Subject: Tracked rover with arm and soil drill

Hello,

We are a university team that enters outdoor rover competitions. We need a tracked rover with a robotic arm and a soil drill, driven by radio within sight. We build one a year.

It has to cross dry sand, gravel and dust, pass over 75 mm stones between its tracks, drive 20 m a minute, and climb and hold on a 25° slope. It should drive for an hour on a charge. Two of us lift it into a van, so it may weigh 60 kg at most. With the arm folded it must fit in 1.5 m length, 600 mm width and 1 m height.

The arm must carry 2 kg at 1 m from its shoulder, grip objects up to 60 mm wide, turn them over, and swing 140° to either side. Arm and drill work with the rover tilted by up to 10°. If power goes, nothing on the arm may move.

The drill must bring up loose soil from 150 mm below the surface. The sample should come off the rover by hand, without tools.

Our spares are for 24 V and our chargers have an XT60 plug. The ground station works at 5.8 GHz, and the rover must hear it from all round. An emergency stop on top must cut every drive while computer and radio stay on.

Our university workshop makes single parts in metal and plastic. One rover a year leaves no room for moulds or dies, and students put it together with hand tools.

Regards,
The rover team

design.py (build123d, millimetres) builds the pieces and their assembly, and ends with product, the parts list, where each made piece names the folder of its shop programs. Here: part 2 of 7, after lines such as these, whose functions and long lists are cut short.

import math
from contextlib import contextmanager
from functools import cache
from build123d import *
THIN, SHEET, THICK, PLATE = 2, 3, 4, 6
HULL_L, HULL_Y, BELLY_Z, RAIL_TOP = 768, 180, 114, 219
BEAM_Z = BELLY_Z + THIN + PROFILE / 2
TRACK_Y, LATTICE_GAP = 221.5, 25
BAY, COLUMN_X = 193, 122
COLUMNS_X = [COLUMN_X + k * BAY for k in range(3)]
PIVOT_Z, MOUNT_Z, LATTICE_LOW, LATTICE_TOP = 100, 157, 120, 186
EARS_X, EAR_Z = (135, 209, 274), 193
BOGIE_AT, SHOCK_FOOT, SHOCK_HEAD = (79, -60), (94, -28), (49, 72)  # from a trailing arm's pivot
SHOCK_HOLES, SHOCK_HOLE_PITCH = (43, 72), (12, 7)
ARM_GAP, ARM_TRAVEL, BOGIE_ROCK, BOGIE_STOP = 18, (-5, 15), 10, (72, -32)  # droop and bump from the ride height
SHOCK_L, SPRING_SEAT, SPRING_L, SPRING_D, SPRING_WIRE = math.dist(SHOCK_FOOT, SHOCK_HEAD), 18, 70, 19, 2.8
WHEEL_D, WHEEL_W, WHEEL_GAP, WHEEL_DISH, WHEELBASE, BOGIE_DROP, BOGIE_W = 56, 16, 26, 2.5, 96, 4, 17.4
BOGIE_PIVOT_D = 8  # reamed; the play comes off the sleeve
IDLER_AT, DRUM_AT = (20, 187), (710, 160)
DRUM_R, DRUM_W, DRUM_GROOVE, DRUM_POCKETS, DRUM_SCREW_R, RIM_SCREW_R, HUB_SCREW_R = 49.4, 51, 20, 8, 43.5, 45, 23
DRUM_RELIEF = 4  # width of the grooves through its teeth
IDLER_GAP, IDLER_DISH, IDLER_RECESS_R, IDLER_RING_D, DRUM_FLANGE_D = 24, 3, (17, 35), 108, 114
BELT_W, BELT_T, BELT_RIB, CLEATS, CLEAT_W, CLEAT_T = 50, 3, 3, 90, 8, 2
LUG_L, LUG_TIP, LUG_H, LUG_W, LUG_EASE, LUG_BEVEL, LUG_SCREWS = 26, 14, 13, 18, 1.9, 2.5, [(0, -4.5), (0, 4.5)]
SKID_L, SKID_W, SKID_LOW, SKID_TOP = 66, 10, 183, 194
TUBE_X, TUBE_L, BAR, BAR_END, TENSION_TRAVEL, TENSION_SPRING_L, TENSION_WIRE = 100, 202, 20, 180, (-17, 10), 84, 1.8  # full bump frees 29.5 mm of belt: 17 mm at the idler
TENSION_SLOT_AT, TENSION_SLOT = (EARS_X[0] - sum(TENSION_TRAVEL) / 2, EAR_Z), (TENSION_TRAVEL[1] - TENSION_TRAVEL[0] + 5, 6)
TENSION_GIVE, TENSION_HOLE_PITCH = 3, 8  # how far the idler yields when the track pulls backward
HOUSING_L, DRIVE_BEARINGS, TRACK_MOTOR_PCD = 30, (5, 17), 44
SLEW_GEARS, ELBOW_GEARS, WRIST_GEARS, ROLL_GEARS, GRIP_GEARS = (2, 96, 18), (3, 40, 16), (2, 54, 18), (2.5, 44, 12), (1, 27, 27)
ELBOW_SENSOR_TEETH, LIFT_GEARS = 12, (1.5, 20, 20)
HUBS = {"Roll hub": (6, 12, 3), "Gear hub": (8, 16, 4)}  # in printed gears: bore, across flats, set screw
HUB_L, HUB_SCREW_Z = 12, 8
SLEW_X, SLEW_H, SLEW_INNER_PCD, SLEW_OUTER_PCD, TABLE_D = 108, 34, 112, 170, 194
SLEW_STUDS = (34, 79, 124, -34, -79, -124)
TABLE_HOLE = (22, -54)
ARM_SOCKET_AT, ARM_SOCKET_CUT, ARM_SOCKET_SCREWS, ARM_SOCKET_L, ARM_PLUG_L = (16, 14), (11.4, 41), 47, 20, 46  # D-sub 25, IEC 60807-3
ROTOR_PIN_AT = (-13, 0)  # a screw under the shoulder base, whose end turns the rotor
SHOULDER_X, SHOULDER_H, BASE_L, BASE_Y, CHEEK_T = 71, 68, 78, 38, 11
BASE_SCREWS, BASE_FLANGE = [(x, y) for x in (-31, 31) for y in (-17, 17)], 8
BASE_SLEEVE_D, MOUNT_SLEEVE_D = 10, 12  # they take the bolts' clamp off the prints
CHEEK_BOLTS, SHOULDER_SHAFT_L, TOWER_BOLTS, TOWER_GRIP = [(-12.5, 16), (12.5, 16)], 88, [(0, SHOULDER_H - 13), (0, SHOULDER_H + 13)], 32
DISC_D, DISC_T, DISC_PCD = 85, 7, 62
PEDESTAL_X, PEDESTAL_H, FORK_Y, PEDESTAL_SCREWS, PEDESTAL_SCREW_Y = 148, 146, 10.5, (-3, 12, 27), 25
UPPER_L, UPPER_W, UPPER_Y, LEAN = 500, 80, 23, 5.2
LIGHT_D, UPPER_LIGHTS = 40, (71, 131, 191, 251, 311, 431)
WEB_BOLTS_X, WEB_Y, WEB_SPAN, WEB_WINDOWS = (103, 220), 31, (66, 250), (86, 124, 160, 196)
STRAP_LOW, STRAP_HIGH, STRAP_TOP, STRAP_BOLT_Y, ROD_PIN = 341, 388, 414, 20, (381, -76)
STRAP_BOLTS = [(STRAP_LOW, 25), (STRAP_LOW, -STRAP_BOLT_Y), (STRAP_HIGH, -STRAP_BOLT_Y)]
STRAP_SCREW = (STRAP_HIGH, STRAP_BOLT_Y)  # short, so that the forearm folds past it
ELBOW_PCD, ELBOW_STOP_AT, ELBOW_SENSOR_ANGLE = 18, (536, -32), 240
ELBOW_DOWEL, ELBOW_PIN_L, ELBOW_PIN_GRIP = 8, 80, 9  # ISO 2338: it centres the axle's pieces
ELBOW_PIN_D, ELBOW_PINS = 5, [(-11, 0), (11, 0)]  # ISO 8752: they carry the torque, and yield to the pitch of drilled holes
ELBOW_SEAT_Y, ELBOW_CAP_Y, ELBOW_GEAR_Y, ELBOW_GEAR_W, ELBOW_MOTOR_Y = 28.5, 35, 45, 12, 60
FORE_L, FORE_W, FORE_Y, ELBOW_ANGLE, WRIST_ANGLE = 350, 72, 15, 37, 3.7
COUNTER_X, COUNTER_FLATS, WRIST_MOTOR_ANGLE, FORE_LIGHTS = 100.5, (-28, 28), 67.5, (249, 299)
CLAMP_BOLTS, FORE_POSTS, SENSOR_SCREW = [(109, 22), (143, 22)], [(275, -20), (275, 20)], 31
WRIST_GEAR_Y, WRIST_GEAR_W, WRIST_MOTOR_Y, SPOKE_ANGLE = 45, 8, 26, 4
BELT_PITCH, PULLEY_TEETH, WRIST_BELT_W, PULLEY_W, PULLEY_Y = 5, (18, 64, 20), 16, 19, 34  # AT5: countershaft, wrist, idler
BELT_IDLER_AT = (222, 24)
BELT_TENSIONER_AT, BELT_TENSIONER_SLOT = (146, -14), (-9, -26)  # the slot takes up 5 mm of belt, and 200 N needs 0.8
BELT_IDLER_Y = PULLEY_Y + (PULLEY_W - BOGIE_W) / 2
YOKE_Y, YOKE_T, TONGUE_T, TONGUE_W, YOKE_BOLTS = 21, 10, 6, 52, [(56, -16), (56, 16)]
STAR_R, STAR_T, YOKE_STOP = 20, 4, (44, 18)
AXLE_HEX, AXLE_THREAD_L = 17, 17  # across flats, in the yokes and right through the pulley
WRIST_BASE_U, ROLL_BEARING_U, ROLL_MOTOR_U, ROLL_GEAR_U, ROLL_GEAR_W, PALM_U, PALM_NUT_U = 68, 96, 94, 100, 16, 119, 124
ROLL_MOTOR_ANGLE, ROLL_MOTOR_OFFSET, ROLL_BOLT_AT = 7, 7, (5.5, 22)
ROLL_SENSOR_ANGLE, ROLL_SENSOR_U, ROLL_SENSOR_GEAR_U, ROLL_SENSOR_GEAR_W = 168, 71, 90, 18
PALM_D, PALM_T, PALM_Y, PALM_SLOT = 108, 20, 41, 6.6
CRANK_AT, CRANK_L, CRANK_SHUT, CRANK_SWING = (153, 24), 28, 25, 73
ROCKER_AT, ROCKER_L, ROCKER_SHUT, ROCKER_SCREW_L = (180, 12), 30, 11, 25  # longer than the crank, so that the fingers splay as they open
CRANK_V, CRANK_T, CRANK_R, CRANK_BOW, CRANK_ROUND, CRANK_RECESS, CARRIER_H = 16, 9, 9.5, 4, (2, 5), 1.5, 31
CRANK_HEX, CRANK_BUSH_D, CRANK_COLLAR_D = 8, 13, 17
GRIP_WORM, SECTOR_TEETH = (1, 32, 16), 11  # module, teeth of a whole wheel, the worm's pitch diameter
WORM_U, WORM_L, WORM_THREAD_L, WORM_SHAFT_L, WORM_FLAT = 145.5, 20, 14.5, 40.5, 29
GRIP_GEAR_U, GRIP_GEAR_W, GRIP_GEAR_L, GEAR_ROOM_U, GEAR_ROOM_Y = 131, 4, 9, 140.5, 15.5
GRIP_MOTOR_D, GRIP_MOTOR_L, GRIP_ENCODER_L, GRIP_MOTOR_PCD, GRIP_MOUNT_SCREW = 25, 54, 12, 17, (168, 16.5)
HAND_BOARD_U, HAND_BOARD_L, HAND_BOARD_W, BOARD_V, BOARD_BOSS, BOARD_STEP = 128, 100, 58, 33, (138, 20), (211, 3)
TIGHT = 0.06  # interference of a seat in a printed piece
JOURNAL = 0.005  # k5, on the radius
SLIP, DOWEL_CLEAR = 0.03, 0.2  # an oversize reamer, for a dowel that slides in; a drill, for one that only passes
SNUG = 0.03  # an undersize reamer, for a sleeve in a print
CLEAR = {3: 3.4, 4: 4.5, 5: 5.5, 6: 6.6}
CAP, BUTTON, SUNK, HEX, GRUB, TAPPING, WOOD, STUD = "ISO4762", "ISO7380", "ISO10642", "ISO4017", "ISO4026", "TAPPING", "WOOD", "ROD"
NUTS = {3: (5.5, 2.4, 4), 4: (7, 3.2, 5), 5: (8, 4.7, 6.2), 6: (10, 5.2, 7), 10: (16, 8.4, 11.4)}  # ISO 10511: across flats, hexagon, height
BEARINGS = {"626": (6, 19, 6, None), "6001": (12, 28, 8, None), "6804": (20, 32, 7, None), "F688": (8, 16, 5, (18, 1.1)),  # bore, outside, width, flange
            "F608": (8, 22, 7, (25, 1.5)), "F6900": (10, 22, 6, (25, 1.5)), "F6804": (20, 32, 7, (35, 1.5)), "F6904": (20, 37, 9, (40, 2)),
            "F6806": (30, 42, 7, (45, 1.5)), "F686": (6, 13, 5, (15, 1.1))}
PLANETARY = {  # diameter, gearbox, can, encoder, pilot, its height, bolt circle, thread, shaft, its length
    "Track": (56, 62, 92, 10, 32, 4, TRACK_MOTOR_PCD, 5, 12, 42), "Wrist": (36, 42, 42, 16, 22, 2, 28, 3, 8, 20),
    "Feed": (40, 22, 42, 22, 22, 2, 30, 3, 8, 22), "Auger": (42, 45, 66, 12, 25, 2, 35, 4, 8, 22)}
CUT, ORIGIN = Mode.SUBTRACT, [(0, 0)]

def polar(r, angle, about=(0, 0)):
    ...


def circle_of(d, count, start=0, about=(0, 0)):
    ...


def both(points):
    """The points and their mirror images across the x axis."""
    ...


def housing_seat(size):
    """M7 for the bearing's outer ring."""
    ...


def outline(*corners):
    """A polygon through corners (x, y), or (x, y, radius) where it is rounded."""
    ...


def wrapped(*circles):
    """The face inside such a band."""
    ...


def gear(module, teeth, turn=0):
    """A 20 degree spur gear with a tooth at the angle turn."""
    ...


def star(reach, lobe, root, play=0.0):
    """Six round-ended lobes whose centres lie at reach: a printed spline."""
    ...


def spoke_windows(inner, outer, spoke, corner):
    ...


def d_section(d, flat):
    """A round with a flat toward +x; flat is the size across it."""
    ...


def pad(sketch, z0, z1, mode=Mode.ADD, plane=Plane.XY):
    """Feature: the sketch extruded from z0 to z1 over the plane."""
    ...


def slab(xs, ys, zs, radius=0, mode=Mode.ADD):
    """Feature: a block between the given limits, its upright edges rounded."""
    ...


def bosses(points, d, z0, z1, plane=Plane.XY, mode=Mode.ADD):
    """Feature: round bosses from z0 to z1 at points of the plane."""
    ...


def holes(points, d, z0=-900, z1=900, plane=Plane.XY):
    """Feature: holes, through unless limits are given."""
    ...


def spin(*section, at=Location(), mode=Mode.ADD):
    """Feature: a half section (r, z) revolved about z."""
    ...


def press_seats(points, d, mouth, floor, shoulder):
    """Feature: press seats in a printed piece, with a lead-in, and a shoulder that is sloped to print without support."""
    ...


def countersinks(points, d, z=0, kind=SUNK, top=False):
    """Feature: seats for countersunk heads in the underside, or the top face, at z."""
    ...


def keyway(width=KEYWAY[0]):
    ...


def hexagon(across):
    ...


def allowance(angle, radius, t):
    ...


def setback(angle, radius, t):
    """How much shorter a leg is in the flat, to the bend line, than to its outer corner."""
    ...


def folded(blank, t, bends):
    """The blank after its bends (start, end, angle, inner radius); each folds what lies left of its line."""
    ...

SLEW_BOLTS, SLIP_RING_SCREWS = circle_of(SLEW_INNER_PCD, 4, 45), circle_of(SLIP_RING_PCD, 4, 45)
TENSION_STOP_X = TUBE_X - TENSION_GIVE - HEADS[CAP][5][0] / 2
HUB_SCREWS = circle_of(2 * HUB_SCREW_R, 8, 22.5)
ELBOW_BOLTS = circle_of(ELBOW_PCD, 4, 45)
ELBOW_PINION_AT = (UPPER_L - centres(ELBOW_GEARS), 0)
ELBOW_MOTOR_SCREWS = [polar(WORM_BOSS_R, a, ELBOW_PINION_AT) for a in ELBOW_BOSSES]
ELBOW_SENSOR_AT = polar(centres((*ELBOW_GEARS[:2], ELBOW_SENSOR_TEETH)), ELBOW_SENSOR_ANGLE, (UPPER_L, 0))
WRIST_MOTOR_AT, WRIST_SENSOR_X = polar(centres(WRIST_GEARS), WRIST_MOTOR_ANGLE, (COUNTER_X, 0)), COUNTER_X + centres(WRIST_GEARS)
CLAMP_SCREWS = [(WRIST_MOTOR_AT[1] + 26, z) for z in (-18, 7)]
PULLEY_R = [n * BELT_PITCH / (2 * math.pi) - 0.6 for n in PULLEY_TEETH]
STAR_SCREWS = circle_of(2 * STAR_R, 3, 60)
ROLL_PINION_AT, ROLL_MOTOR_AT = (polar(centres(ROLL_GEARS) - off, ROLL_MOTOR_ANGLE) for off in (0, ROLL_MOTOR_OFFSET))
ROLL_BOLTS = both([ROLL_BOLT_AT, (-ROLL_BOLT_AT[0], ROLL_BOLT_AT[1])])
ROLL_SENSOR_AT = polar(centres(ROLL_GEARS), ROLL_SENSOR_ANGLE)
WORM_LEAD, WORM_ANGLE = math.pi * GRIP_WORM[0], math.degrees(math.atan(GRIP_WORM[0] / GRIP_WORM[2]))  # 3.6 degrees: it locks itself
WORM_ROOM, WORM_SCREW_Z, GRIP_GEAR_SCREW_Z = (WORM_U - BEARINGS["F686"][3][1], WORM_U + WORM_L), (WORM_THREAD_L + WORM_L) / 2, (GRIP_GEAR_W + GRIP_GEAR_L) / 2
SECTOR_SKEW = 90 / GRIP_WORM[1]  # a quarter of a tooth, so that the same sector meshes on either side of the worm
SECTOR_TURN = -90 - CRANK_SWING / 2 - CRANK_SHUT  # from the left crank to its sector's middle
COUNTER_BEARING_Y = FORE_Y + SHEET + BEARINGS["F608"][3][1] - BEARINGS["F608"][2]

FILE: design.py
# ================================================================ Track units
def lattice(beam_hole):
    lobes = [corner for x in COLUMNS_X for corner in ((x - 18, LATTICE_LOW, 6), (x - 10, PIVOT_Z - 13, 11), (x + 13, PIVOT_Z - 13, 11), (x + 19, LATTICE_LOW, 10))]
    ears = [corner for x in EARS_X[::-1] for corner in ((x + 11, LATTICE_TOP, 4), (x + 7, EAR_Z + 9, 7), (x - 7, EAR_Z + 9, 7), (x - 11, LATTICE_TOP, 4))]
    bay_windows = [[(14, 129), (34, 159), (60, 159), (82, 151)], [(68, 178), (68, 166), (97, 157), (160, 178)], [(111, 151), (175, 132), (175, 173)], [(34, 128), (158, 128), (96, 146)]]
    tail_windows = [[(16, 130), (32, 130), (51, 160), (16, 160)], [(44, 132), (137, 169), (68, 169)]]
    with BuildPart() as plate:
        with BuildSketch():
            add(outline((COLUMN_X - 18, LATTICE_LOW - 5, 20), *lobes[1:], (649, 159, 8), (649, LATTICE_TOP - 4, 10), (574, LATTICE_TOP - 4), (570, LATTICE_TOP), *ears, (COLUMN_X - 18, LATTICE_TOP, 10)))
            for x, windows in zip(COLUMNS_X, (bay_windows, bay_windows, tail_windows)):
                for window in windows:
                    add(outline(*[(x + u, z, 1) for u, z in window]), mode=CUT)
                with Locations((x, 172), (x, 141)):
                    SlotOverall(20, 9, mode=CUT)
                with Locations((x + 2, 112)):
                    SlotOverall(16, 8, mode=CUT)
        extrude(amount=PLATE)
        holes([(x, z) for x in COLUMNS_X for z in (PIVOT_Z, MOUNT_Z)] + [(x, EAR_Z) for x in EARS_X], CLEAR[5])
        holes([(x, BEAM_Z) for x in COLUMNS_X], beam_hole)
        holes([(612, 175), (641, 175)], 4.2)
        with Locations(*[(x + SHOCK_HOLES[0], PIVOT_Z + SHOCK_HOLES[1], PLATE) for x in COLUMNS_X]), GridLocations(*SHOCK_HOLE_PITCH, 4, 3):
            Hole(4.2 / 2)  # ride height settings
    return plate.part


def make_outer_lattice():
    return lattice(9)


def make_inner_lattice():
    return lattice(CLEAR[5])


def make_track_mount():
    with BuildPart() as block:
        slab((-10, 10), (BEAM_Z - 10, MOUNT_Z + 10), (0, TRACK_Y - LATTICE_GAP / 2 - PLATE - HULL_Y - SHEET))
        holes([(0, BEAM_Z), (0, MOUNT_Z)], CLEAR[5])
    return block.part


def make_track_skid():
    """Spaces the lattice plates; its narrow rib carries the belt's upper run by the guide blocks."""
    half = LATTICE_GAP / 2
    with BuildPart() as skid:
        pad(wrapped((0, MOUNT_Z, 5), (0, MOUNT_Z - 6, 7), (12, MOUNT_Z - 6, 7)), -half, half)
        pad(outline((8, MOUNT_Z), (8, MOUNT_Z - 12), (36, MOUNT_Z - 6, 12), (36, SKID_LOW, 6), (SKID_L, SKID_LOW, 1), (SKID_L - 8, SKID_TOP, 12), (20, SKID_TOP, 8), (20, MOUNT_Z + 2, 4)), -SKID_W / 2, SKID_W / 2)
        holes([(0, MOUNT_Z)], CLEAR[5])
    return skid.part


def sleeve(d, bore, length):
    with BuildPart() as tube:
        spin((bore / 2, 0), (d / 2, 0), (d / 2, length - 0.3), (d / 2 - 0.3, length), (bore / 2, length))
    return tube.part


def make_pivot_sleeve():
    return sleeve(7.92, 5.3, LATTICE_GAP)


def make_bogie_sleeve():
    return sleeve(7.92, 5.3, ARM_GAP)


def make_shock_head_sleeve():
    return sleeve(5.92, 4.2, LATTICE_GAP)


def make_shock_foot_sleeve():
    return sleeve(5.92, 4.2, ARM_GAP)


def make_arm_bush():
    half, end = ARM_GAP / 2, LATTICE_GAP / 2 - 0.15
    with BuildPart() as bush:
        spin((4, -end), (5.6, -end), (6.03, 0.5 - end), (6.03, -half), (7.5, -half), (7.5, half), (6.03, half), (6.03, end - 0.5), (5.6, end), (4, end))
    return bush.part


def make_trailing_arm():
    (bx, by), (sx, sy) = BOGIE_AT, SHOCK_FOOT
    with BuildPart() as arm:
        pad(outline((-10, 11, 9), (-10, -10, 9), (46, -24, 24), (bx - 8, by - 9, 8), (bx + 10, by - 9, 8), (bx + 2, sy - 12, 5), (sx + 7, sy - 6, 5), (sx + 7, sy + 7, 6), (70, sy + 7, 8), (48, 2, 30)), 0, SHEET)
        holes(ORIGIN, 12)
        holes([BOGIE_AT], 5.3)
        holes([SHOCK_FOOT, (sx - 10, sy), BOGIE_STOP], 4.2)
        holes([(33, -1), (40, -1.5), (31, -13), (53, -12)], 3)
        holes([(24, -6), (41, -11), (56, -23), (67, -43)], 7.5)
    return arm.part


def make_bogie_beam():
    axles = [(side * WHEELBASE / 2, -BOGIE_DROP) for side in (-1, 1)]
    ends = [tuple((Vector(BOGIE_STOP) - Vector(BOGIE_AT)).rotate(Axis.Z, side * (BOGIE_ROCK - 1.2)))[:2] for side in (-1, 1)]
    _, seat, width, _ = BEARINGS["626"]
    with BuildPart() as beam:
        pad(wrapped((axles[0][0] + 6, 0, 9), (axles[1][0] - 6, 0, 9), (0, 3, 9)), 0, BOGIE_W)  # 10 mm over the guide blocks
        for x, y in axles:
            pad(wrapped((x, y, 13), (0.55 * x, 0, 8.5)), 0, BOGIE_W)  # a ramp leads a lifted block down under the bearing
        pad(wrapped((0, 0, 11), *[(*end, 6) for end in ends]), 0, BOGIE_W)
        pad(wrapped(*[(*end, 2.6) for end in ends]), 0, BOGIE_W, CUT)  # the stop bolt's slot
        holes(ORIGIN, BOGIE_PIVOT_D)
        press_seats(axles, seat, 0, width, 1)
        press_seats(axles, seat, BOGIE_W, BOGIE_W - width, 1)
    return beam.part


def make_road_wheel():
    r, inner = WHEEL_D / 2, WHEEL_GAP / 2
    outer = inner + WHEEL_W
    with BuildPart() as wheel:
        spin((3.05, BOGIE_W / 2), (5, BOGIE_W / 2), (5, inner), (r - 1, inner), (r, inner + 1), (r, outer - 1), (r - 1, outer), (r - 4, outer), (r - 5, outer - WHEEL_DISH), (3.05, outer - WHEEL_DISH))
    return wheel.part


def make_wheel_spacer():
    return sleeve(9.5, 6.2, BOGIE_W - 2 * BEARINGS["626"][2])


def blank_idler_disc():
    inner, outer = IDLER_GAP / 2, DRUM_W / 2
    with BuildPart() as disc:
        spin((5.1, inner - 0.5), (6.8, inner - 0.5), (6.8, inner), (DRUM_R - 1, inner), (DRUM_R, inner + 1), (DRUM_R, outer), (40, outer), (38, outer - IDLER_DISH), (5.1, outer - IDLER_DISH))
        holes(circle_of(2 * RIM_SCREW_R, 6), 2.3)
    return disc.part


def make_idler_disc():
    (hub, rim), face = IDLER_RECESS_R, DRUM_W / 2
    with BuildPart() as disc:
        add(blank_idler_disc())
        spin((hub, face - 2 * IDLER_DISH), (rim, face - 2 * IDLER_DISH), (rim, face), (hub, face), mode=CUT)
    return disc.part


def make_idler_ring():
    with BuildPart() as ring:
        bosses(ORIGIN, IDLER_RING_D, 0, THIN)
        holes(ORIGIN, 82)
        holes(circle_of(2 * RIM_SCREW_R, 6), 3.2)
        holes([p for k, p in enumerate(circle_of(95, 24)) if k % 4], 7)
    return ring.part


def make_idler_spacer():
    return sleeve(13.5, 10.2, IDLER_GAP - 1 - 2 * BEARINGS["F6900"][2])


def make_tension_tube():
    half = LATTICE_GAP / 2
    with BuildPart() as tube:
        with BuildSketch(Plane.YZ):
            RectangleRounded(LATTICE_GAP, LATTICE_GAP, 2)
            Rectangle(LATTICE_GAP - 4, LATTICE_GAP - 4, mode=CUT)
        extrude(amount=TUBE_L)
        holes([(x - TUBE_X, 0) for x in EARS_X[::2]], CLEAR[5])
        holes([(62, 0)], 13, -half, half)
    return tube.part


def make_tension_bar():
    """To fit the belt it is pushed in by hand, without its stop bolt, and parked by a 5 mm pin through its slot and the tube's large hole."""
    with BuildPart() as bar:
        with BuildSketch():
            add(outline((IDLER_AT[0], EAR_Z - BAR / 2), (BAR_END, EAR_Z - BAR / 2, 1), (BAR_END, EAR_Z + BAR / 2, 1), (IDLER_AT[0], EAR_Z + BAR / 2)))
            with Locations(IDLER_AT):
                Circle(18)
            with Locations(TENSION_SLOT_AT):
                SlotOverall(*TENSION_SLOT, mode=CUT)
        extrude(amount=BAR)
        holes([IDLER_AT], housing_seat("F6900"))
        holes([(TENSION_STOP_X + k * TENSION_HOLE_PITCH, EAR_Z) for k in range(-2, 3)], CLEAR[5])
    return bar.part


def make_tension_plug():
    with BuildPart() as plug:
        slab((BAR_END + TENSION_SPRING_L - EARS_X[2], 14), (-BAR / 2, BAR / 2), (-BAR / 2 - 0.3, BAR / 2 + 0.3), 1)
        holes(ORIGIN, 5.2)
    return plug.part


def make_shock_spring():  # 105 N at ride height, which carries the rover; 30 N at full droop, 345 N at full bump
    with BuildPart() as spring:
        bosses(ORIGIN, SPRING_D, 0, SPRING_L)
        holes(ORIGIN, SPRING_D - 2 * SPRING_WIRE)
    return spring.part


def make_tension_spring():  # 70 N as fitted, which is 40 N in the belt
    with BuildPart() as spring:
        bosses(ORIGIN, SPRING_D, 0, TENSION_SPRING_L)
        holes(ORIGIN, SPRING_D - 2 * TENSION_WIRE)
    return spring.part


def make_drive_drum():
    """A sprocket: the belt lies on its rim, and each guide block drops into a pocket, whose flanks drive it either way.

    Two grooves through the teeth, in line with the blocks' screws, let soil out of the pockets."""
    half, gap, floor = DRUM_W / 2, DRUM_GROOVE / 2, DRUM_R - LUG_H - 1
    flank = lambda r: LUG_TIP / 2 + 1.2 + (r - DRUM_R + LUG_H) * (LUG_L - LUG_TIP) / 2 / (LUG_H - LUG_EASE)
    with BuildPart() as drum:
        spin((10.1, 2.5), (30.5, 2.5), (30.5, -half), (DRUM_R, -half), (DRUM_R, half), (39, half), (38, 17), (32, 12.5), (10.1, 12.5))
        with BuildSketch(), PolarLocations(0, DRUM_POCKETS):
            add(outline((floor, -flank(floor), 2), (DRUM_R, -flank(DRUM_R)), (DRUM_R, flank(DRUM_R)), (floor, flank(floor), 2)))
        extrude(amount=gap, both=True, mode=CUT)
        with BuildSketch(*[Plane.XY.offset(z) for _, z in LUG_SCREWS]):
            Circle(DRUM_R + 1)
            Circle(floor + 1.5, mode=CUT)
        extrude(amount=DRUM_RELIEF / 2, both=True, mode=CUT)
        holes(HUB_SCREWS, CLEAR[4])
        for z in (-half, half - 11):
            holes(circle_of(2 * DRUM_SCREW_R, 6), 2.3, z, z + 11)
    return drum.part


def make_drum_flange():
    with BuildPart() as flange:
        spin((39, 0), (DRUM_FLANGE_D / 2, 0), (DRUM_FLANGE_D / 2, THICK, 1.5), (39, THICK))
        holes(circle_of(2 * DRUM_SCREW_R, 6), 3.2)
    return flange.part


def make_drive_housing():
    with BuildPart() as housing:
        spin((16.5, 0), (27.5, 0), (28, 0.5), (28, HOUSING_L - 0.5), (27.5, HOUSING_L), (15, HOUSING_L), (15, DRIVE_BEARINGS[1] + 7), (15.99, DRIVE_BEARINGS[1] + 7), (15.99, 0.5))
        holes(circle_of(TRACK_MOTOR_PCD, 4, 45), CLEAR[5])
    return housing.part


def make_drive_spacer():
    return sleeve(31.8, 28, DRIVE_BEARINGS[1] - DRIVE_BEARINGS[0] - 7)


def make_drive_shaft():
    """z is measured from the hull's side; DIN 471 groove and DIN 6885 keyway"""
    seat, collar, face = DRIVE_BEARINGS[0], DRIVE_BEARINGS[1] + 7, TRACK_Y + 2.5 - HULL_Y - SHEET
    r = 10 + JOURNAL
    with BuildPart() as shaft:
        spin((6, 1.7), (9.5, 1.7), (r, 2.2), (r, seat - 1.3), (9.5, seat - 1.3), (9.5, seat), (r, seat), (r, collar), (11, collar), (11, face - 5), (29, face - 5), (29, face),
             (10, face), (10, face + 7.5), (9.5, face + 8), (6, face + 8))
        keyway()
        holes(HUB_SCREWS, 4)
        holes(circle_of(TRACK_MOTOR_PCD, 4, 45), 9)  # the way to the housing's screws
        holes([(0, HOUSING_L + 3)], 3, 0, 12, Plane.YZ)
    return shaft.part


def make_cleat():
    with BuildPart() as cleat:
        slab((-CLEAT_W / 2, CLEAT_W / 2), (-BELT_W / 2, BELT_W / 2), (0, CLEAT_T))
    return cleat.part

def make_screwed_cleat():
    """Countersunk from its tread, at z = 0: the screws clamp cleat, belt and guide block together."""
    with BuildPart() as cleat:
        add(make_cleat())
        holes(LUG_SCREWS, 3)
        countersinks(LUG_SCREWS, 3, kind=WOOD)
    return cleat.part


def make_guide_block():
    """Stands on z = 0; its foot is eased so that the belt can curl round the wheels, and its sides are bevelled at the top to lead it in between them."""
    with BuildPart() as lug:
        pad(outline((-2, 0), (2, 0), (LUG_L / 2, LUG_EASE), (LUG_TIP / 2, LUG_H, 3), (-LUG_TIP / 2, LUG_H, 3), (-LUG_L / 2, LUG_EASE)), -LUG_W / 2, LUG_W / 2, plane=Plane.XZ)
        for side in (-1, 1):
            pad(outline((side * LUG_W / 2, LUG_H - LUG_BEVEL), (side * LUG_W / 2, LUG_H), (side * (LUG_W / 2 - LUG_BEVEL), LUG_H)), -LUG_L / 2, LUG_L / 2, CUT, Plane.YZ)
        holes(LUG_SCREWS, 2.3, 0, 11.5)
    return lug.part


# ================================================================ Turntable and shoulder
def pinion(module, teeth, width, hub_d, hub_l, shaft, flat):
    """A sensor's printed gear, with a D bore and a seat for an M3 insert over the flat."""
    with BuildPart() as wheel:
        pad(gear(module, teeth), 0, width)
        bosses(ORIGIN, hub_d, width, width + hub_l)
        pad(d_section(shaft + 0.1, flat + 0.1), 0, width + hub_l, CUT)
        holes([(0, width + hub_l / 2)], 4, 0, hub_d, Plane.YZ)
    return wheel.part


def steel_hub(name):
    bore, across, screw = HUBS[name]
    with BuildPart() as hub:
        pad(hexagon(across), 0, HUB_L)
        holes(ORIGIN, bore)
        holes([(0, HUB_SCREW_Z)], screw, -across, 0, Plane.XZ)
    return hub.part


def make_roll_hub():
    return steel_hub("Roll hub")


def make_gear_hub():
    return steel_hub("Gear hub")


def drive_gear(module, teeth, width, hub, boss=8, turn=0):
    """A printed gear that carries torque: a steel hub lies in a hexagon pocket, open at the top."""
    (bore, across, screw), top = HUBS[hub], width + boss
    with BuildPart() as wheel:
        pad(gear(module, teeth, turn), 0, width)
        if boss:
            bosses(ORIGIN, across + 9, width, top)
        pad(Rot(Z=30) * hexagon(across - TIGHT), top - HUB_L, top, CUT)
        holes(ORIGIN, bore + 0.4)
        holes([(0, top - HUB_L + HUB_SCREW_Z)], CLEAR[screw], 0, across, Plane.YZ)
    return wheel.part


def make_slew_pinion():
    return drive_gear(SLEW_GEARS[0], SLEW_GEARS[2], 24, "Gear hub")


def make_sensor_gear():
    with BuildPart() as wheel:
        add(pinion(WRIST_GEARS[0], WRIST_GEARS[2], WRIST_GEAR_W, 15, 8, 6, 5.5))
        holes(circle_of(22, 6, 30), 5)
    return wheel.part


def make_doubler():
    with BuildPart() as ring:
        bosses(ORIGIN, 140, 0, PLATE)
        holes(ORIGIN, 92)
        holes(SLEW_BOLTS, CLEAR[5])
    return ring.part


def table_screws():
    return [(SHOULDER_X - SLEW_X + x, y) for x, y in BASE_SCREWS], both([(PEDESTAL_X - SLEW_X + x, PEDESTAL_SCREW_Y) for x in PEDESTAL_SCREWS])


def make_turntable_plate():
    with BuildPart() as plate:
        bosses(ORIGIN, TABLE_D, 0, PLATE)
        holes([TABLE_HOLE], 40)
        slab(*[(middle - size / 2, middle + size / 2) for middle, size in zip(ARM_SOCKET_AT, ARM_SOCKET_CUT)], (0, PLATE), 3, CUT)
        holes(circle_of(ARM_SOCKET_SCREWS, 2, 90, ARM_SOCKET_AT), 3)
        holes([polar(SLEW_OUTER_PCD / 2, a) for a in SLEW_STUDS], CLEAR[5])
        for screws in table_screws():
            holes(screws, CLEAR[5])
            countersinks(screws, 5)
        holes([ROTOR_PIN_AT], CLEAR[5])
        countersinks([ROTOR_PIN_AT], 5, PLATE, top=True)
    return plate.part


def make_shoulder_base():
    with BuildPart() as base:
        slab((-BASE_L / 2, BASE_L / 2), (-BASE_Y, BASE_Y), (0, BASE_FLANGE), 2)
        pad(outline((-22, 0), (22, 0), (22, 23, 5), (-22, 23, 5)), -BASE_Y, BASE_Y, plane=Plane.XZ)
        pad(outline((-BASE_L / 2, 0), (BASE_L / 2, 0), (26, SHOULDER_H + 22, 20), (-26, SHOULDER_H + 22, 20)), -7, 7, plane=Plane.XZ)
        holes([(0, SHOULDER_H)], 12, plane=Plane.XZ)
        holes(CHEEK_BOLTS, CLEAR[5], plane=Plane.XZ)
        holes(TOWER_BOLTS, CLEAR[4], plane=Plane.YZ)
        holes(TOWER_BOLTS, 8, -BASE_L, -TOWER_GRIP / 2, Plane.YZ)
        for bolt in TOWER_BOLTS:
            pad(Pos(*bolt) * Rot(Z=30) * hexagon(NUTS[4][0] + 0.3), TOWER_GRIP / 2, BASE_L, CUT, Plane.YZ)
        holes(BASE_SCREWS, BASE_SLEEVE_D - SNUG)
    return base.part


def make_base_sleeve():  # clamped to the turntable plate, it dowels the base
    return sleeve(BASE_SLEEVE_D, 5.3, BASE_FLANGE)


def make_shoulder_cheek():
    """The outer face lies on z = 0; the boss locates the bearing's inner ring."""
    outer, half = BASE_Y + CHEEK_T, BASE_L / 2
    with BuildPart() as cheek:
        pad(outline((-half, 0), (half, 0), (half, 8), (27, 32, 40), (23, SHOULDER_H + 24, 23), (-23, SHOULDER_H + 24, 23), (-27, 32, 40), (-half, 8)), 0, CHEEK_T)
        bosses([(0, SHOULDER_H)], 17, CHEEK_T, outer - UPPER_Y - SHEET / 2 - BEARINGS["6001"][2] / 2)
        holes([(0, SHOULDER_H)], 12.3, outer - SHOULDER_SHAFT_L / 2, outer)
        holes([(0, SHOULDER_H)], CLEAR[6])
        holes(CHEEK_BOLTS, CLEAR[5])
    return cheek.part


def tapped_rod(d, length, thread, depth):
    with BuildPart() as rod:
        bosses(ORIGIN, d, 0, length)
        chamfer(rod.edges().filter_by(GeomType.CIRCLE), 0.4)
        holes(ORIGIN, thread, 0, depth)
        holes(ORIGIN, thread, length - depth, length)
    return rod.part


def make_shoulder_shaft():
    return tapped_rod(11.97, SHOULDER_SHAFT_L, 6, 13)


def make_shoulder_disc():
    """Two of them hold a 6001 bearing in an arm plate; the outer face lies on z = 0."""
    _, seat, width, _ = BEARINGS["6001"]
    floor = DISC_T - (width - SHEET) / 2
    with BuildPart() as disc:
        spin((12, 0), (DISC_D / 2 - 1.5, 0), (DISC_D / 2, 1.5), (DISC_D / 2, DISC_T), (seat / 2 + 0.5, DISC_T), (seat / 2, DISC_T - 0.5), (seat / 2, floor), (12, floor))
        holes(circle_of(DISC_PCD, 4, 45), CLEAR[5])
    return disc.part


def blank_pedestal(side):
    line = setback(90, 4, THICK)
    flat = lambda y: 2 * line - (y - FORK_Y)
    with BuildPart() as blank:
        pad(outline((-10, flat(33), 3), (34, flat(33), 3), (34, 14), (9, PEDESTAL_H + 9, 9), (-10, PEDESTAL_H + 9, 9)), 0, THICK)
        holes([(0, PEDESTAL_H)], 6.2)
        holes([(x, flat(PEDESTAL_SCREW_Y)) for x in PEDESTAL_SCREWS], CLEAR[5])
    return blank.part, THICK, [((34, line), (-10, line), 90 * side, 4)]


def make_pedestal_left():
    return folded(*blank_pedestal(1))


def make_pedestal_right():
    return mirror(make_pedestal_left(), Plane.XY.offset(THICK / 2))


# ================================================================ Upper arm and elbow
def upper_plate(more_holes):
    with BuildPart() as plate:
        with BuildSketch():
            add(wrapped((0, 0, UPPER_W / 2), (UPPER_L, 0, UPPER_W / 2)))
            add(wrapped((UPPER_L, 0, 24), (*ELBOW_STOP_AT, 7)))
        extrude(amount=SHEET)
        holes([(x, 0) for x in UPPER_LIGHTS], LIGHT_D)
        holes(ORIGIN, housing_seat("6001"))
        holes([(UPPER_L, 0)], housing_seat("F6806"))
        holes(circle_of(DISC_PCD, 4, 45) + STRAP_BOLTS + [STRAP_SCREW], CLEAR[5])
        holes(both([(x, WEB_Y) for x in WEB_BOLTS_X]) + [ELBOW_STOP_AT], CLEAR[4])
        if more_holes:
            holes(more_holes, CLEAR[6])
    return plate.part


def make_upper_plate_left():
    return upper_plate([])


def make_upper_plate_right():
    return upper_plate(ELBOW_MOTOR_SCREWS)


def make_arm_web():
    """Closes the upper arm's front or back; the outer face lies on z = 0."""
    depth = UPPER_W / 2 - 1 - WEB_Y
    with BuildPart() as web:
        slab(WEB_SPAN, (-UPPER_Y, UPPER_Y), (0, THICK))
        for x in WEB_BOLTS_X:
            pad(outline((x - 7, 0), (x + 7, 0), (x + 6, depth + 6, 5), (x - 6, depth + 6, 5)), -UPPER_Y, UPPER_Y, plane=Plane.XZ)
        for x in WEB_WINDOWS:
            slab((x - 8, x + 8), (-15, 15), (0, THICK), 6, CUT)
        holes([(x, depth) for x in WEB_BOLTS_X], CLEAR[4], plane=Plane.XZ)
    return web.part


def blank_strap(side):
    """Two straps across the arm, and an ear that steps in to the actuator's rod."""
    angle, radius, start = 50, 6, -46
    a, middle, zone = math.radians(angle), radius + SHEET / 2, allowance(angle, radius, SHEET)
    slant = (UPPER_Y + SHEET - FORK_Y - 2 * middle * (1 - math.cos(a))) / math.sin(a)
    first, second = start - zone / 2, start - 1.5 * zone - slant
    eye = ROD_PIN[1] - (2 * zone + slant) + 2 * middle * math.sin(a) + slant * math.cos(a)
    front, top, low, high, tip = UPPER_W / 2, STRAP_TOP, STRAP_HIGH - 9, ROD_PIN[0] + 16, ROD_PIN[0] - 10
    ear = [(tip, -front - 3, 3), (tip, eye - 9, 9), (ROD_PIN[0] + 5, eye - 9, 9), (high, second - zone / 2), (high, second + zone / 2), (top, first - zone / 2)]
    with BuildPart() as blank:
        pad(outline((STRAP_LOW - 10, front, 2), (STRAP_LOW - 10, -front - 3, 2), *ear, (top, front, 2),
                    (low, front, 2), (low, 0.5 - front, 1), (STRAP_LOW + 10, 0.5 - front, 1), (STRAP_LOW + 10, front, 2)), 0, SHEET)
        holes(STRAP_BOLTS + [STRAP_SCREW], CLEAR[5])
        holes([(ROD_PIN[0], eye)], 6.2)
        if side < 0:
            holes([ELBOW_MOTOR_SCREWS[1]], 19)  # clears the elbow motor's foot
    return blank.part, SHEET, [((top, first), (tip, first), -angle * side, radius), ((high, second), (tip, second), angle * side, radius)]


def make_strap_left():
    return folded(*blank_strap(1))


def make_strap_right():
    return folded(*blank_strap(-1))


def make_arm_spacer():
    return sleeve(10, 5.5, 2 * UPPER_Y)


def make_elbow_stop():
    """The edges of the forearm's plates meet it just past the elbow's range, and stall the motor."""
    return sleeve(12, CLEAR[4], 2 * UPPER_Y)


def make_elbow_motor_mount():
    """The motor's side lies on z = 0; three legs reach to the arm plate, and a side arm holds the sensor."""
    height = ELBOW_MOTOR_Y - UPPER_Y - SHEET
    web = (height - SHEET - THICK, height - SHEET)
    with BuildPart() as mount:
        bosses(ELBOW_MOTOR_SCREWS, 17, 0, height)
        for leg in ELBOW_MOTOR_SCREWS:
            pad(wrapped((*ELBOW_PINION_AT, 13), (*leg, 9)), *web)
        pad(wrapped((*ELBOW_MOTOR_SCREWS[2], 10), (*ELBOW_SENSOR_AT, 12)), *web)
        holes(ELBOW_MOTOR_SCREWS, MOUNT_SLEEVE_D - SNUG)
        holes([ELBOW_SENSOR_AT], 10.3)
    return mount.part


def make_mount_sleeve():
    return sleeve(MOUNT_SLEEVE_D, CLEAR[6], ELBOW_MOTOR_Y - UPPER_Y - SHEET)


def blank_elbow_gear():
    with BuildPart() as blank:
        bosses(ORIGIN, ELBOW_GEARS[0] * (ELBOW_GEARS[1] + 2), 0, ELBOW_GEAR_W)
        elbow_gear_holes()
    return blank.part


def elbow_axle_holes(play=SLIP):
    """Feature: holes for the bolts, spring pins and dowel that run through the elbow's axle. Only the short pieces fit the dowel closely."""
    holes(ELBOW_BOLTS, 5.2)
    holes(ELBOW_PINS, ELBOW_PIN_D)
    holes(ORIGIN, ELBOW_DOWEL + play)


def elbow_gear_holes():
    elbow_axle_holes(play=0)
    holes(circle_of(54, 6), 14)


def make_elbow_gear():
    with BuildPart() as wheel:
        pad(gear(*ELBOW_GEARS[:2]), 0, ELBOW_GEAR_W)
        elbow_gear_holes()
    return wheel.part


def make_elbow_pinion():  # DIN 6885 keyway
    with BuildPart() as wheel:
        pad(gear(ELBOW_GEARS[0], ELBOW_GEARS[2]), 0, ELBOW_GEAR_W + 1)
        bosses(ORIGIN, 26, 0, ELBOW_GEAR_W + 9)
        holes(ORIGIN, 12)
        keyway()
        holes([(0, ELBOW_GEAR_W + 5)], 3, 0, 20, Plane.YZ)
    return wheel.part


def make_elbow_sensor_gear():
    return pinion(ELBOW_GEARS[0], ELBOW_SENSOR_TEETH, 8, 15, 8, 6, 5.5)


def elbow_disc(d, height):
    """The nose bears on the elbow bearing's inner ring only."""
    with BuildPart() as disc:
        spin((0, 0), (d / 2 - 1, 0), (d / 2, 1), (d / 2, height - 1), (16.5, height - 1), (16.5, height), (0, height))
        holes(ELBOW_BOLTS, 5.2)
    return disc.part


def make_elbow_cap():
    return elbow_disc(48, ELBOW_CAP_Y - ELBOW_SEAT_Y)


def make_elbow_hub():
    with BuildPart() as hub:
        add(elbow_disc(78, ELBOW_GEAR_Y - ELBOW_SEAT_Y))
        elbow_axle_holes(DOWEL_CLEAR)
    return hub.part


def make_elbow_journal():
    length = ELBOW_SEAT_Y - FORE_Y - SHEET
    with BuildPart() as journal:
        spin((0, 0), (16.5, 0), (16.5, length - 7), (15 + JOURNAL, length - 7), (15 + JOURNAL, length - 0.5), (14.5, length), (0, length))
        elbow_axle_holes()
    return journal.part


def make_elbow_drum():
    with BuildPart() as drum:
        bosses(ORIGIN, FORE_W - 4, 0, 2 * FORE_Y)
        elbow_axle_holes(DOWEL_CLEAR)
        holes(circle_of(46, 6), 15)
    return drum.part


# ================================================================ Forearm and wrist
def make_forearm_plate():
    with BuildPart() as plate:
        pad(wrapped((0, 0, FORE_W / 2), (FORE_L, 0, FORE_W / 2)), 0, SHEET)
        holes([(x, 0) for x in (WRIST_SENSOR_X, *FORE_LIGHTS)], LIGHT_D)
        holes([(COUNTER_X, 0)], housing_seat("F608"))
        holes([(FORE_L, 0)], housing_seat("F6804"))
        elbow_axle_holes()
        holes(CLAMP_BOLTS, CLEAR[5])
        holes(FORE_POSTS + circle_of(2 * SENSOR_SCREW, 2, 0, (WRIST_SENSOR_X, 0)), CLEAR[4])
    return plate.part


def make_slotted_forearm_plate():
    with BuildPart() as plate:
        add(make_forearm_plate())
        holes([BELT_IDLER_AT], 6.3)
        pad(wrapped(*[(BELT_TENSIONER_AT[0], y, 3.15) for y in BELT_TENSIONER_SLOT]), 0, SHEET, CUT)
    return plate.part


def make_forearm_post():
    return tapped_rod(10, 2 * FORE_Y, 4, 9)


def make_wrist_motor_clamp():
    x, y = WRIST_MOTOR_AT
    with BuildPart() as clamp:
        pad(outline((CLAMP_BOLTS[0][0] - 8, 14, 6), (CLAMP_BOLTS[1][0] + 8, 14, 6), (CLAMP_BOLTS[1][0] + 8, FORE_W / 2), (x + 18, y), (x - 18, y), (CLAMP_BOLTS[0][0] - 8, FORE_W / 2)), -FORE_Y, FORE_Y)
        bosses([WRIST_MOTOR_AT], 44, -WRIST_MOTOR_Y, FORE_Y)
        slab((x - 7, x + 7), (y, y + 31), (-WRIST_MOTOR_Y, FORE_Y), 2)
        holes([WRIST_MOTOR_AT], PLANETARY["Wrist"][0])
        slab((x - 1, x + 1), (y, y + 40), (-40, 40), mode=CUT)
        holes(CLAMP_SCREWS, CLEAR[3], plane=Plane.YZ)
        holes(CLAMP_BOLTS, CLEAR[5])
    return clamp.part


def make_wrist_pinion():
    return drive_gear(WRIST_GEARS[0], WRIST_GEARS[2], WRIST_GEAR_W, "Gear hub")


def make_spoked_gear():
    with BuildPart() as wheel:
        add(drive_gear(*WRIST_GEARS[:2], WRIST_GEAR_W, "Gear hub", 7))
        pad(spoke_windows(13, 41, 8, 2.5), 0, WRIST_GEAR_W, CUT)
    return wheel.part


def make_countershaft():
    with BuildPart() as shaft:
        bosses(ORIGIN, 7.96, -WRIST_GEAR_Y - 6, PULLEY_Y + PULLEY_W)
        chamfer(shaft.edges().filter_by(GeomType.CIRCLE), 0.5)
        slab((3, 5), (-4, 4), (-60, COUNTER_FLATS[0]), mode=CUT)
        slab((3, 5), (-4, 4), (COUNTER_FLATS[1], 60), mode=CUT)
    return shaft.part


def make_bearing_spacer():
    return sleeve(11.5, 8.1, 2 * COUNTER_BEARING_Y)


def make_pulley_spacer():
    return sleeve(11.5, 8.1, PULLEY_Y - 7 - FORE_Y - SHEET - BEARINGS["F608"][3][1])


def make_gear_spacer():
    return sleeve(11.5, 8.1, WRIST_GEAR_Y - WRIST_GEAR_W - 7 - FORE_Y - SHEET - BEARINGS["F608"][3][1])


def belt_grooves(wheel, z0, z1):
    """Feature: the AT5 grooves of that wheel of the wrist's belt."""
    groove = Solid.extrude(Pos(PULLEY_R[wheel], 0, z0) * outline((-1.2, -1.35), (0.3, -2), (0.3, 2), (-1.2, 1.35)), (0, 0, z1 - z0))
    add([Rot(Z=360 * k / PULLEY_TEETH[wheel]) * groove for k in range(PULLEY_TEETH[wheel])], mode=CUT)


def make_belt_idler():
    """It runs on the same pair of bearings and spacer as a road wheel's axle."""
    _, seat, width, _ = BEARINGS["626"]
    with BuildPart() as idler:
        bosses(ORIGIN, 2 * PULLEY_R[2], 0, BOGIE_W)
        belt_grooves(2, 0, BOGIE_W)
        press_seats(ORIGIN, seat, 0, width, 1)
        press_seats(ORIGIN, seat, BOGIE_W, BOGIE_W - width, 1)
    return idler.part


def make_belt_idler_post():  # the nose bears on the inner ring only
    length = BELT_IDLER_Y - FORE_Y - SHEET
    with BuildPart() as post:
        spin((3.1, 0), (7.5, 0), (7.5, length - 1), (4.75, length - 1), (4.75, length), (3.1, length))
    return post.part


def make_sensor_bracket():
    with BuildPart() as bracket:
        with BuildSketch():
            SlotCenterToCenter(2 * SENSOR_SCREW + 8, 16)
            Circle(13)
        extrude(amount=SHEET)
        holes(ORIGIN, 10.3)
        holes(circle_of(2 * SENSOR_SCREW, 2), CLEAR[4])
    return bracket.part


def axle_star(play=0.0):
    return star(7, 2.3, 1.3, play)


def hub_star(play=0.0):
    return star(STAR_R, 6, 5, play)


def blank_wrist_axle():
    seat, r, low, high = FORE_Y - BEARINGS["F6804"][3][1], 10 + JOURNAL, -YOKE_Y - YOKE_T, PULLEY_Y + PULLEY_W
    with BuildPart() as blank:
        spin((0, low), (9.85, low), (9.85, -YOKE_Y), (r, 0.4 - YOKE_Y), (r, -seat), (11.5, -seat), (11.5, seat), (r, seat), (r, YOKE_Y - 0.4), (9.85, YOKE_Y), (9.85, high - 1.5), (8, high), (0, high))
        holes(ORIGIN, 8, high - AXLE_THREAD_L, high)
    return blank.part


def make_wrist_axle():
    end = -YOKE_Y - YOKE_T
    with BuildPart() as axle:
        add(blank_wrist_axle())
        for section, z0, z1 in ((axle_star(), end, end + STAR_T), (hexagon(AXLE_HEX), end + STAR_T, -YOKE_Y), (hexagon(AXLE_HEX), YOKE_Y, PULLEY_Y + PULLEY_W)):
            with BuildSketch(Plane.XY.offset(z0)):
                Circle(12)
                add(section, mode=CUT)
            extrude(amount=z1 - z0, mode=CUT)
    return axle.part


def make_wrist_yoke():
    r = FORE_W / 2
    with BuildPart() as yoke:
        spin((0, 0), (r, 0), (r, YOKE_T - 1.5), (r - 1.2, YOKE_T), (0, YOKE_T))  # a chamfer for the rounded rim
        slab((0, WRIST_BASE_U), (-TONGUE_W / 2, TONGUE_W / 2), (0, TONGUE_T))
        bosses([YOKE_STOP], 14, -8, 0)
        pad(hub_star(0.1), YOKE_T - STAR_T, YOKE_T, CUT)
        pad(hexagon(AXLE_HEX + 0.1), 0, YOKE_T, CUT)
        holes(STAR_SCREWS, 2.3)
        holes(YOKE_BOLTS, CLEAR[5])
        for bolt in YOKE_BOLTS:
            pad(Pos(*bolt) * hexagon(NUTS[5][0] + 0.2), 0, SHEET, CUT)
    return yoke.part


def make_star_hub():
    with BuildPart() as hub:
        pad(hub_star(), 0, STAR_T)
        pad(axle_star(-0.02), 0, STAR_T, CUT)
        holes(STAR_SCREWS, 3.2)
    return hub.part


def make_wrist_pulley():
    """The star boss stands below z = 0, in the yoke."""
    r, flange, boss = PULLEY_R[1], 1.25, PULLEY_Y - YOKE_Y - YOKE_T + STAR_T
    with BuildPart() as pulley:
        spin((0, 0), (r + 2.5, 0), (r + 2.5, 0.75), (r, flange), (r, PULLEY_W - flange), (r + 2.5, PULLEY_W - flange), (r + 2.5, PULLEY_W), (0, PULLEY_W))
        belt_grooves(1, flange, PULLEY_W - flange)
        pad(spoke_windows(27, 43, 8, 2.5), 0, PULLEY_W, CUT)
        pad(hub_star(), -boss, 0)
        pad(hexagon(AXLE_HEX - TIGHT), -boss, PULLEY_W, CUT)
    return pulley.part


def make_wrist_base():
    """z runs along the hand; it holds the roll bearings, the roll motor and the roll's potentiometer."""
    ear, half = YOKE_Y + TONGUE_T, TONGUE_W / 2
    _, seat, width, _ = BEARINGS["6804"]
    with BuildPart() as base:
        slab((-50, 48), (-half, half), (WRIST_BASE_U, ROLL_BEARING_U - 4), 3)
        for x, y in both([(-24, half), (-4, half)]):
            slab((x - 3, x + 3), (y - 4, y + 4), (WRIST_BASE_U + 9, WRIST_BASE_U + 13), mode=CUT)
        bosses(ORIGIN, 42, WRIST_BASE_U, ROLL_BEARING_U)
        pad(wrapped((*ROLL_SENSOR_AT, 10), (-38, ROLL_SENSOR_AT[1] - 4, 14)), ROLL_SENSOR_U, ROLL_SENSOR_U + 5)
        bosses([ROLL_MOTOR_AT], 45, WRIST_BASE_U + 14, ROLL_MOTOR_U + SHEET)
        bosses([polar(22.3, a, ROLL_MOTOR_AT) for a in (92, 112, 132)], 2.4, WRIST_BASE_U + 14, ROLL_MOTOR_U + SHEET)  # ribs
        for x in (ear, -ear - PLATE):
            pad(outline((-half, WRIST_BASE_U), (-half, 47, 6), (half, 47, 6), (half, WRIST_BASE_U)), x, x + PLATE, plane=Plane.YZ)
        holes([(v, u) for u, v in YOKE_BOLTS], CLEAR[5], plane=Plane.YZ)
        press_seats(ORIGIN, seat, WRIST_BASE_U, WRIST_BASE_U + width, 1.5)
        press_seats(ORIGIN, seat, ROLL_BEARING_U, ROLL_BEARING_U - width, 1.5)
        holes([ROLL_MOTOR_AT], 37.4, WRIST_BASE_U, ROLL_MOTOR_U)
        holes([ROLL_PINION_AT], 12.3)
        holes(circle_of(31, 3, ROLL_MOTOR_ANGLE + 60, ROLL_MOTOR_AT), CLEAR[3])
        holes([ROLL_SENSOR_AT], 10.2)
    return base.part


def make_roll_shaft():  # hollow for the hand's cable; DIN 471 groove
    seat, flange, r = WRIST_BASE_U, ROLL_GEAR_U + ROLL_GEAR_W, 10 + JOURNAL
    with BuildPart() as shaft:
        spin((6, seat - 3.5), (9.5, seat - 3.5), (r, seat - 3), (r, seat - 1.3), (9.5, seat - 1.3), (9.5, seat), (r, seat), (r, ROLL_BEARING_U), (11.5, ROLL_BEARING_U), (11.5, flange), (29, flange), (29, PALM_U), (6, PALM_U))
        holes(ROLL_BOLTS, CLEAR[4])
    return shaft.part


def make_roll_gear():
    with BuildPart() as wheel:
        pad(gear(*ROLL_GEARS[:2]), 0, ROLL_GEAR_W)
        bosses(ORIGIN, 36, -3, 0)
        slab((-1.5, 1.5), (-19, 19), (-3, 0), mode=CUT)
        holes([polar(44, a) for a in (95, 125)], 3, 0, 6)
        holes(ORIGIN, 23.2)
        holes(ROLL_BOLTS, CLEAR[4])
    return wheel.part


def make_roll_pinion():
    return drive_gear(ROLL_GEARS[0], ROLL_GEARS[2], ROLL_GEAR_W - 2, "Roll hub", 0, 180 / ROLL_GEARS[2])


def make_roll_sensor_gear():
    """It stands proud of the roll gear's far rim."""
    return pinion(ROLL_GEARS[0], ROLL_GEARS[2], ROLL_SENSOR_GEAR_W, 15, 8, 6, 5.5)

# ================================================================ Gripper: x along the hand, y across the fingers
def make_palm():
    """Two cheeks on a disc. The worm lies between them on the hand's axis, and sectors and rockers swing in the slot."""
    face, (cu, cy), (ru, ry), half, slot = PALM_U + PLATE, CRANK_AT, ROCKER_AT, PALM_T / 2, PALM_SLOT / 2
    edge = [(face, PALM_Y), (cu + 9, PALM_Y, 12), (cu + 17, cy - 1, 6), (ru + 6, ry + 5, 6)]
    (_, rear, _, _), (_, front, width, _), nose = BEARINGS["F686"], BEARINGS["626"], ru - 5.5
    with BuildPart() as palm:
        spin((0, PALM_U), (PALM_D / 2, PALM_U), (PALM_D / 2, face, 1.5), (0, face), at=Rot(Y=90))
        pad(outline(*edge, *[(c[0], -c[1], *c[2:]) for c in edge[::-1]]), -half, half)
        pad(outline((face, half), (face + 11, half), (face + 3, 18, 12), (face, 28)), -31, 31, plane=Plane.XZ)  # blend
        bosses(both([BOARD_BOSS]), 8.6, half, BOARD_V)
        bosses(ORIGIN, front + 6, WORM_ROOM[1], nose, Plane.YZ)
        for side in (1, -1):
            pocket = [(WORM_ROOM[0], 0), (WORM_ROOM[0], 8.3), (cu - 14, 12.5), (cu - 18, 19), (cu - 18, PALM_Y - 2.5), (ru + 7, PALM_Y - 2.5), (ru + 7, 0), (nose, 0), (nose, 12.7), (WORM_ROOM[1] + 1.5, 12.7), (WORM_ROOM[1], 11.2), (WORM_ROOM[1], 0)]
            pad(outline(*[(u, side * y) for u, y in pocket]), -slot, slot, CUT)
        slab(WORM_ROOM, (-10, 10), (-PALM_T, PALM_T), mode=CUT)
        slab((face, GEAR_ROOM_U), (-GEAR_ROOM_Y, GEAR_ROOM_Y), (-PALM_T, BOARD_V), mode=CUT)
        pad(wrapped((0, 0, 6), (0, 10, 5)), PALM_U, face, CUT, Plane.YZ)  # cable way
        holes(ORIGIN, rear - TIGHT, GEAR_ROOM_U, WORM_U, Plane.YZ)
        holes(ORIGIN, front - TIGHT, WORM_ROOM[1], WORM_ROOM[1] + width, Plane.YZ)
        holes(ORIGIN, front - 4, WORM_ROOM[1], nose, Plane.YZ)
        holes(ORIGIN, 8.5, nose, ru + 7, Plane.YZ)  # the worm shaft's way in
        holes(ROLL_BOLTS, CLEAR[4], PALM_U, face, Plane.YZ)
        holes(ROLL_BOLTS, 9, PALM_NUT_U, face, Plane.YZ)
        holes(both([CRANK_AT]), CRANK_BUSH_D)
        holes(both([ROCKER_AT]), 5)
        holes(both([GRIP_MOUNT_SCREW]), 2.3, -half, 0)
        holes(both([BOARD_BOSS]), 4, BOARD_V - 7, BOARD_V)
    return palm.part


def blank_crank():
    """Bowed and rounded alike on both faces, so that it serves turned over as well."""
    with BuildPart() as crank:
        with BuildSketch():
            with BuildLine() as spine:
                ThreePointArc((0, 0), (CRANK_L / 2, CRANK_BOW), (CRANK_L, 0))
            SlotArc(spine.edge(), 2 * CRANK_R)
        extrude(amount=CRANK_T)
        chamfer(crank.edges().filter_by(Plane.XY), CRANK_ROUND[0])
        fillet([edge for edge in crank.edges().filter_by(Plane.XY) if 1 < edge.center().Z < CRANK_T - 1], CRANK_ROUND[1])
        holes(ORIGIN, CRANK_HEX)
        holes([(CRANK_L, 0)], 4.1)
        for z in (0, CRANK_T - CRANK_RECESS):
            holes([(CRANK_L, 0)], 11, z, z + CRANK_RECESS)
    return crank.part


def make_crank():
    with BuildPart() as crank:
        add(blank_crank())
        pad(Rot(Z=SECTOR_TURN) * hexagon(CRANK_HEX + 0.1), 0, CRANK_T, CUT)
    return crank.part


def make_crank_shaft():  # 3 N m at the drive's peak press on the cranks' hexagons with 16 MPa
    top = CRANK_V + CRANK_T
    with BuildPart() as shaft:
        pad(hexagon(CRANK_HEX), -top, top)
        for z in (-top, top - 11):
            holes(ORIGIN, 4, z, z + 11)
    return shaft.part


def blank_crank_bush():
    """It turns in the palm's cheek with the crank's shaft, and spaces the crank from the sector."""
    r, collar = CRANK_BUSH_D / 2 - 0.05, PALM_T / 2 + 0.2
    with BuildPart() as bush:
        spin((CRANK_HEX / 2, PLATE / 2), (r - 0.5, PLATE / 2), (r, PLATE / 2 + 0.5), (r, collar), (CRANK_COLLAR_D / 2, collar), (CRANK_COLLAR_D / 2, CRANK_V), (CRANK_HEX / 2, CRANK_V))
    return bush.part


def make_crank_bush():
    with BuildPart() as bush:
        add(blank_crank_bush())
        pad(hexagon(CRANK_HEX + 0.1), 0, CRANK_V, CUT)
    return bush.part


def grip_sector(rim):
    """Its middle points along +x. 190 N on a tooth at the drive's peak is 88 MPa at its root"""
    half = 180 * SECTOR_TEETH / GRIP_WORM[1]
    with BuildPart() as sector:
        add(rim)
        pad(outline((0, 0), *[polar(30, SECTOR_SKEW + half * k / 2) for k in range(-2, 3)]), 0, PLATE, Mode.INTERSECT)
        bosses(ORIGIN, 15, 0, PLATE)
        holes(ORIGIN, CRANK_HEX)
    return sector.part


def blank_grip_sector():
    return grip_sector(Solid.make_cylinder(GRIP_WORM[0] * (GRIP_WORM[1] + 2) / 2, PLATE))


def make_grip_sector():
    module, teeth, _ = GRIP_WORM
    twist = math.degrees(2 * PLATE * math.tan(math.radians(WORM_ANGLE)) / (module * teeth))
    with BuildPart() as sector:
        add(grip_sector(Solid.extrude_linear_with_rotation(gear(module, teeth, SECTOR_SKEW - twist / 2), (0, 0, 0), (0, 0, PLATE), twist)))
        pad(hexagon(CRANK_HEX + 0.1), 0, PLATE, CUT)
    return sector.part


def make_rocker():
    with BuildPart() as link:
        pad(wrapped((0, 0, 4.7), (ROCKER_L, 0, 4.7)), 0, PLATE)
        holes([(0, 0), (ROCKER_L, 0)], 5.1)
    return link.part
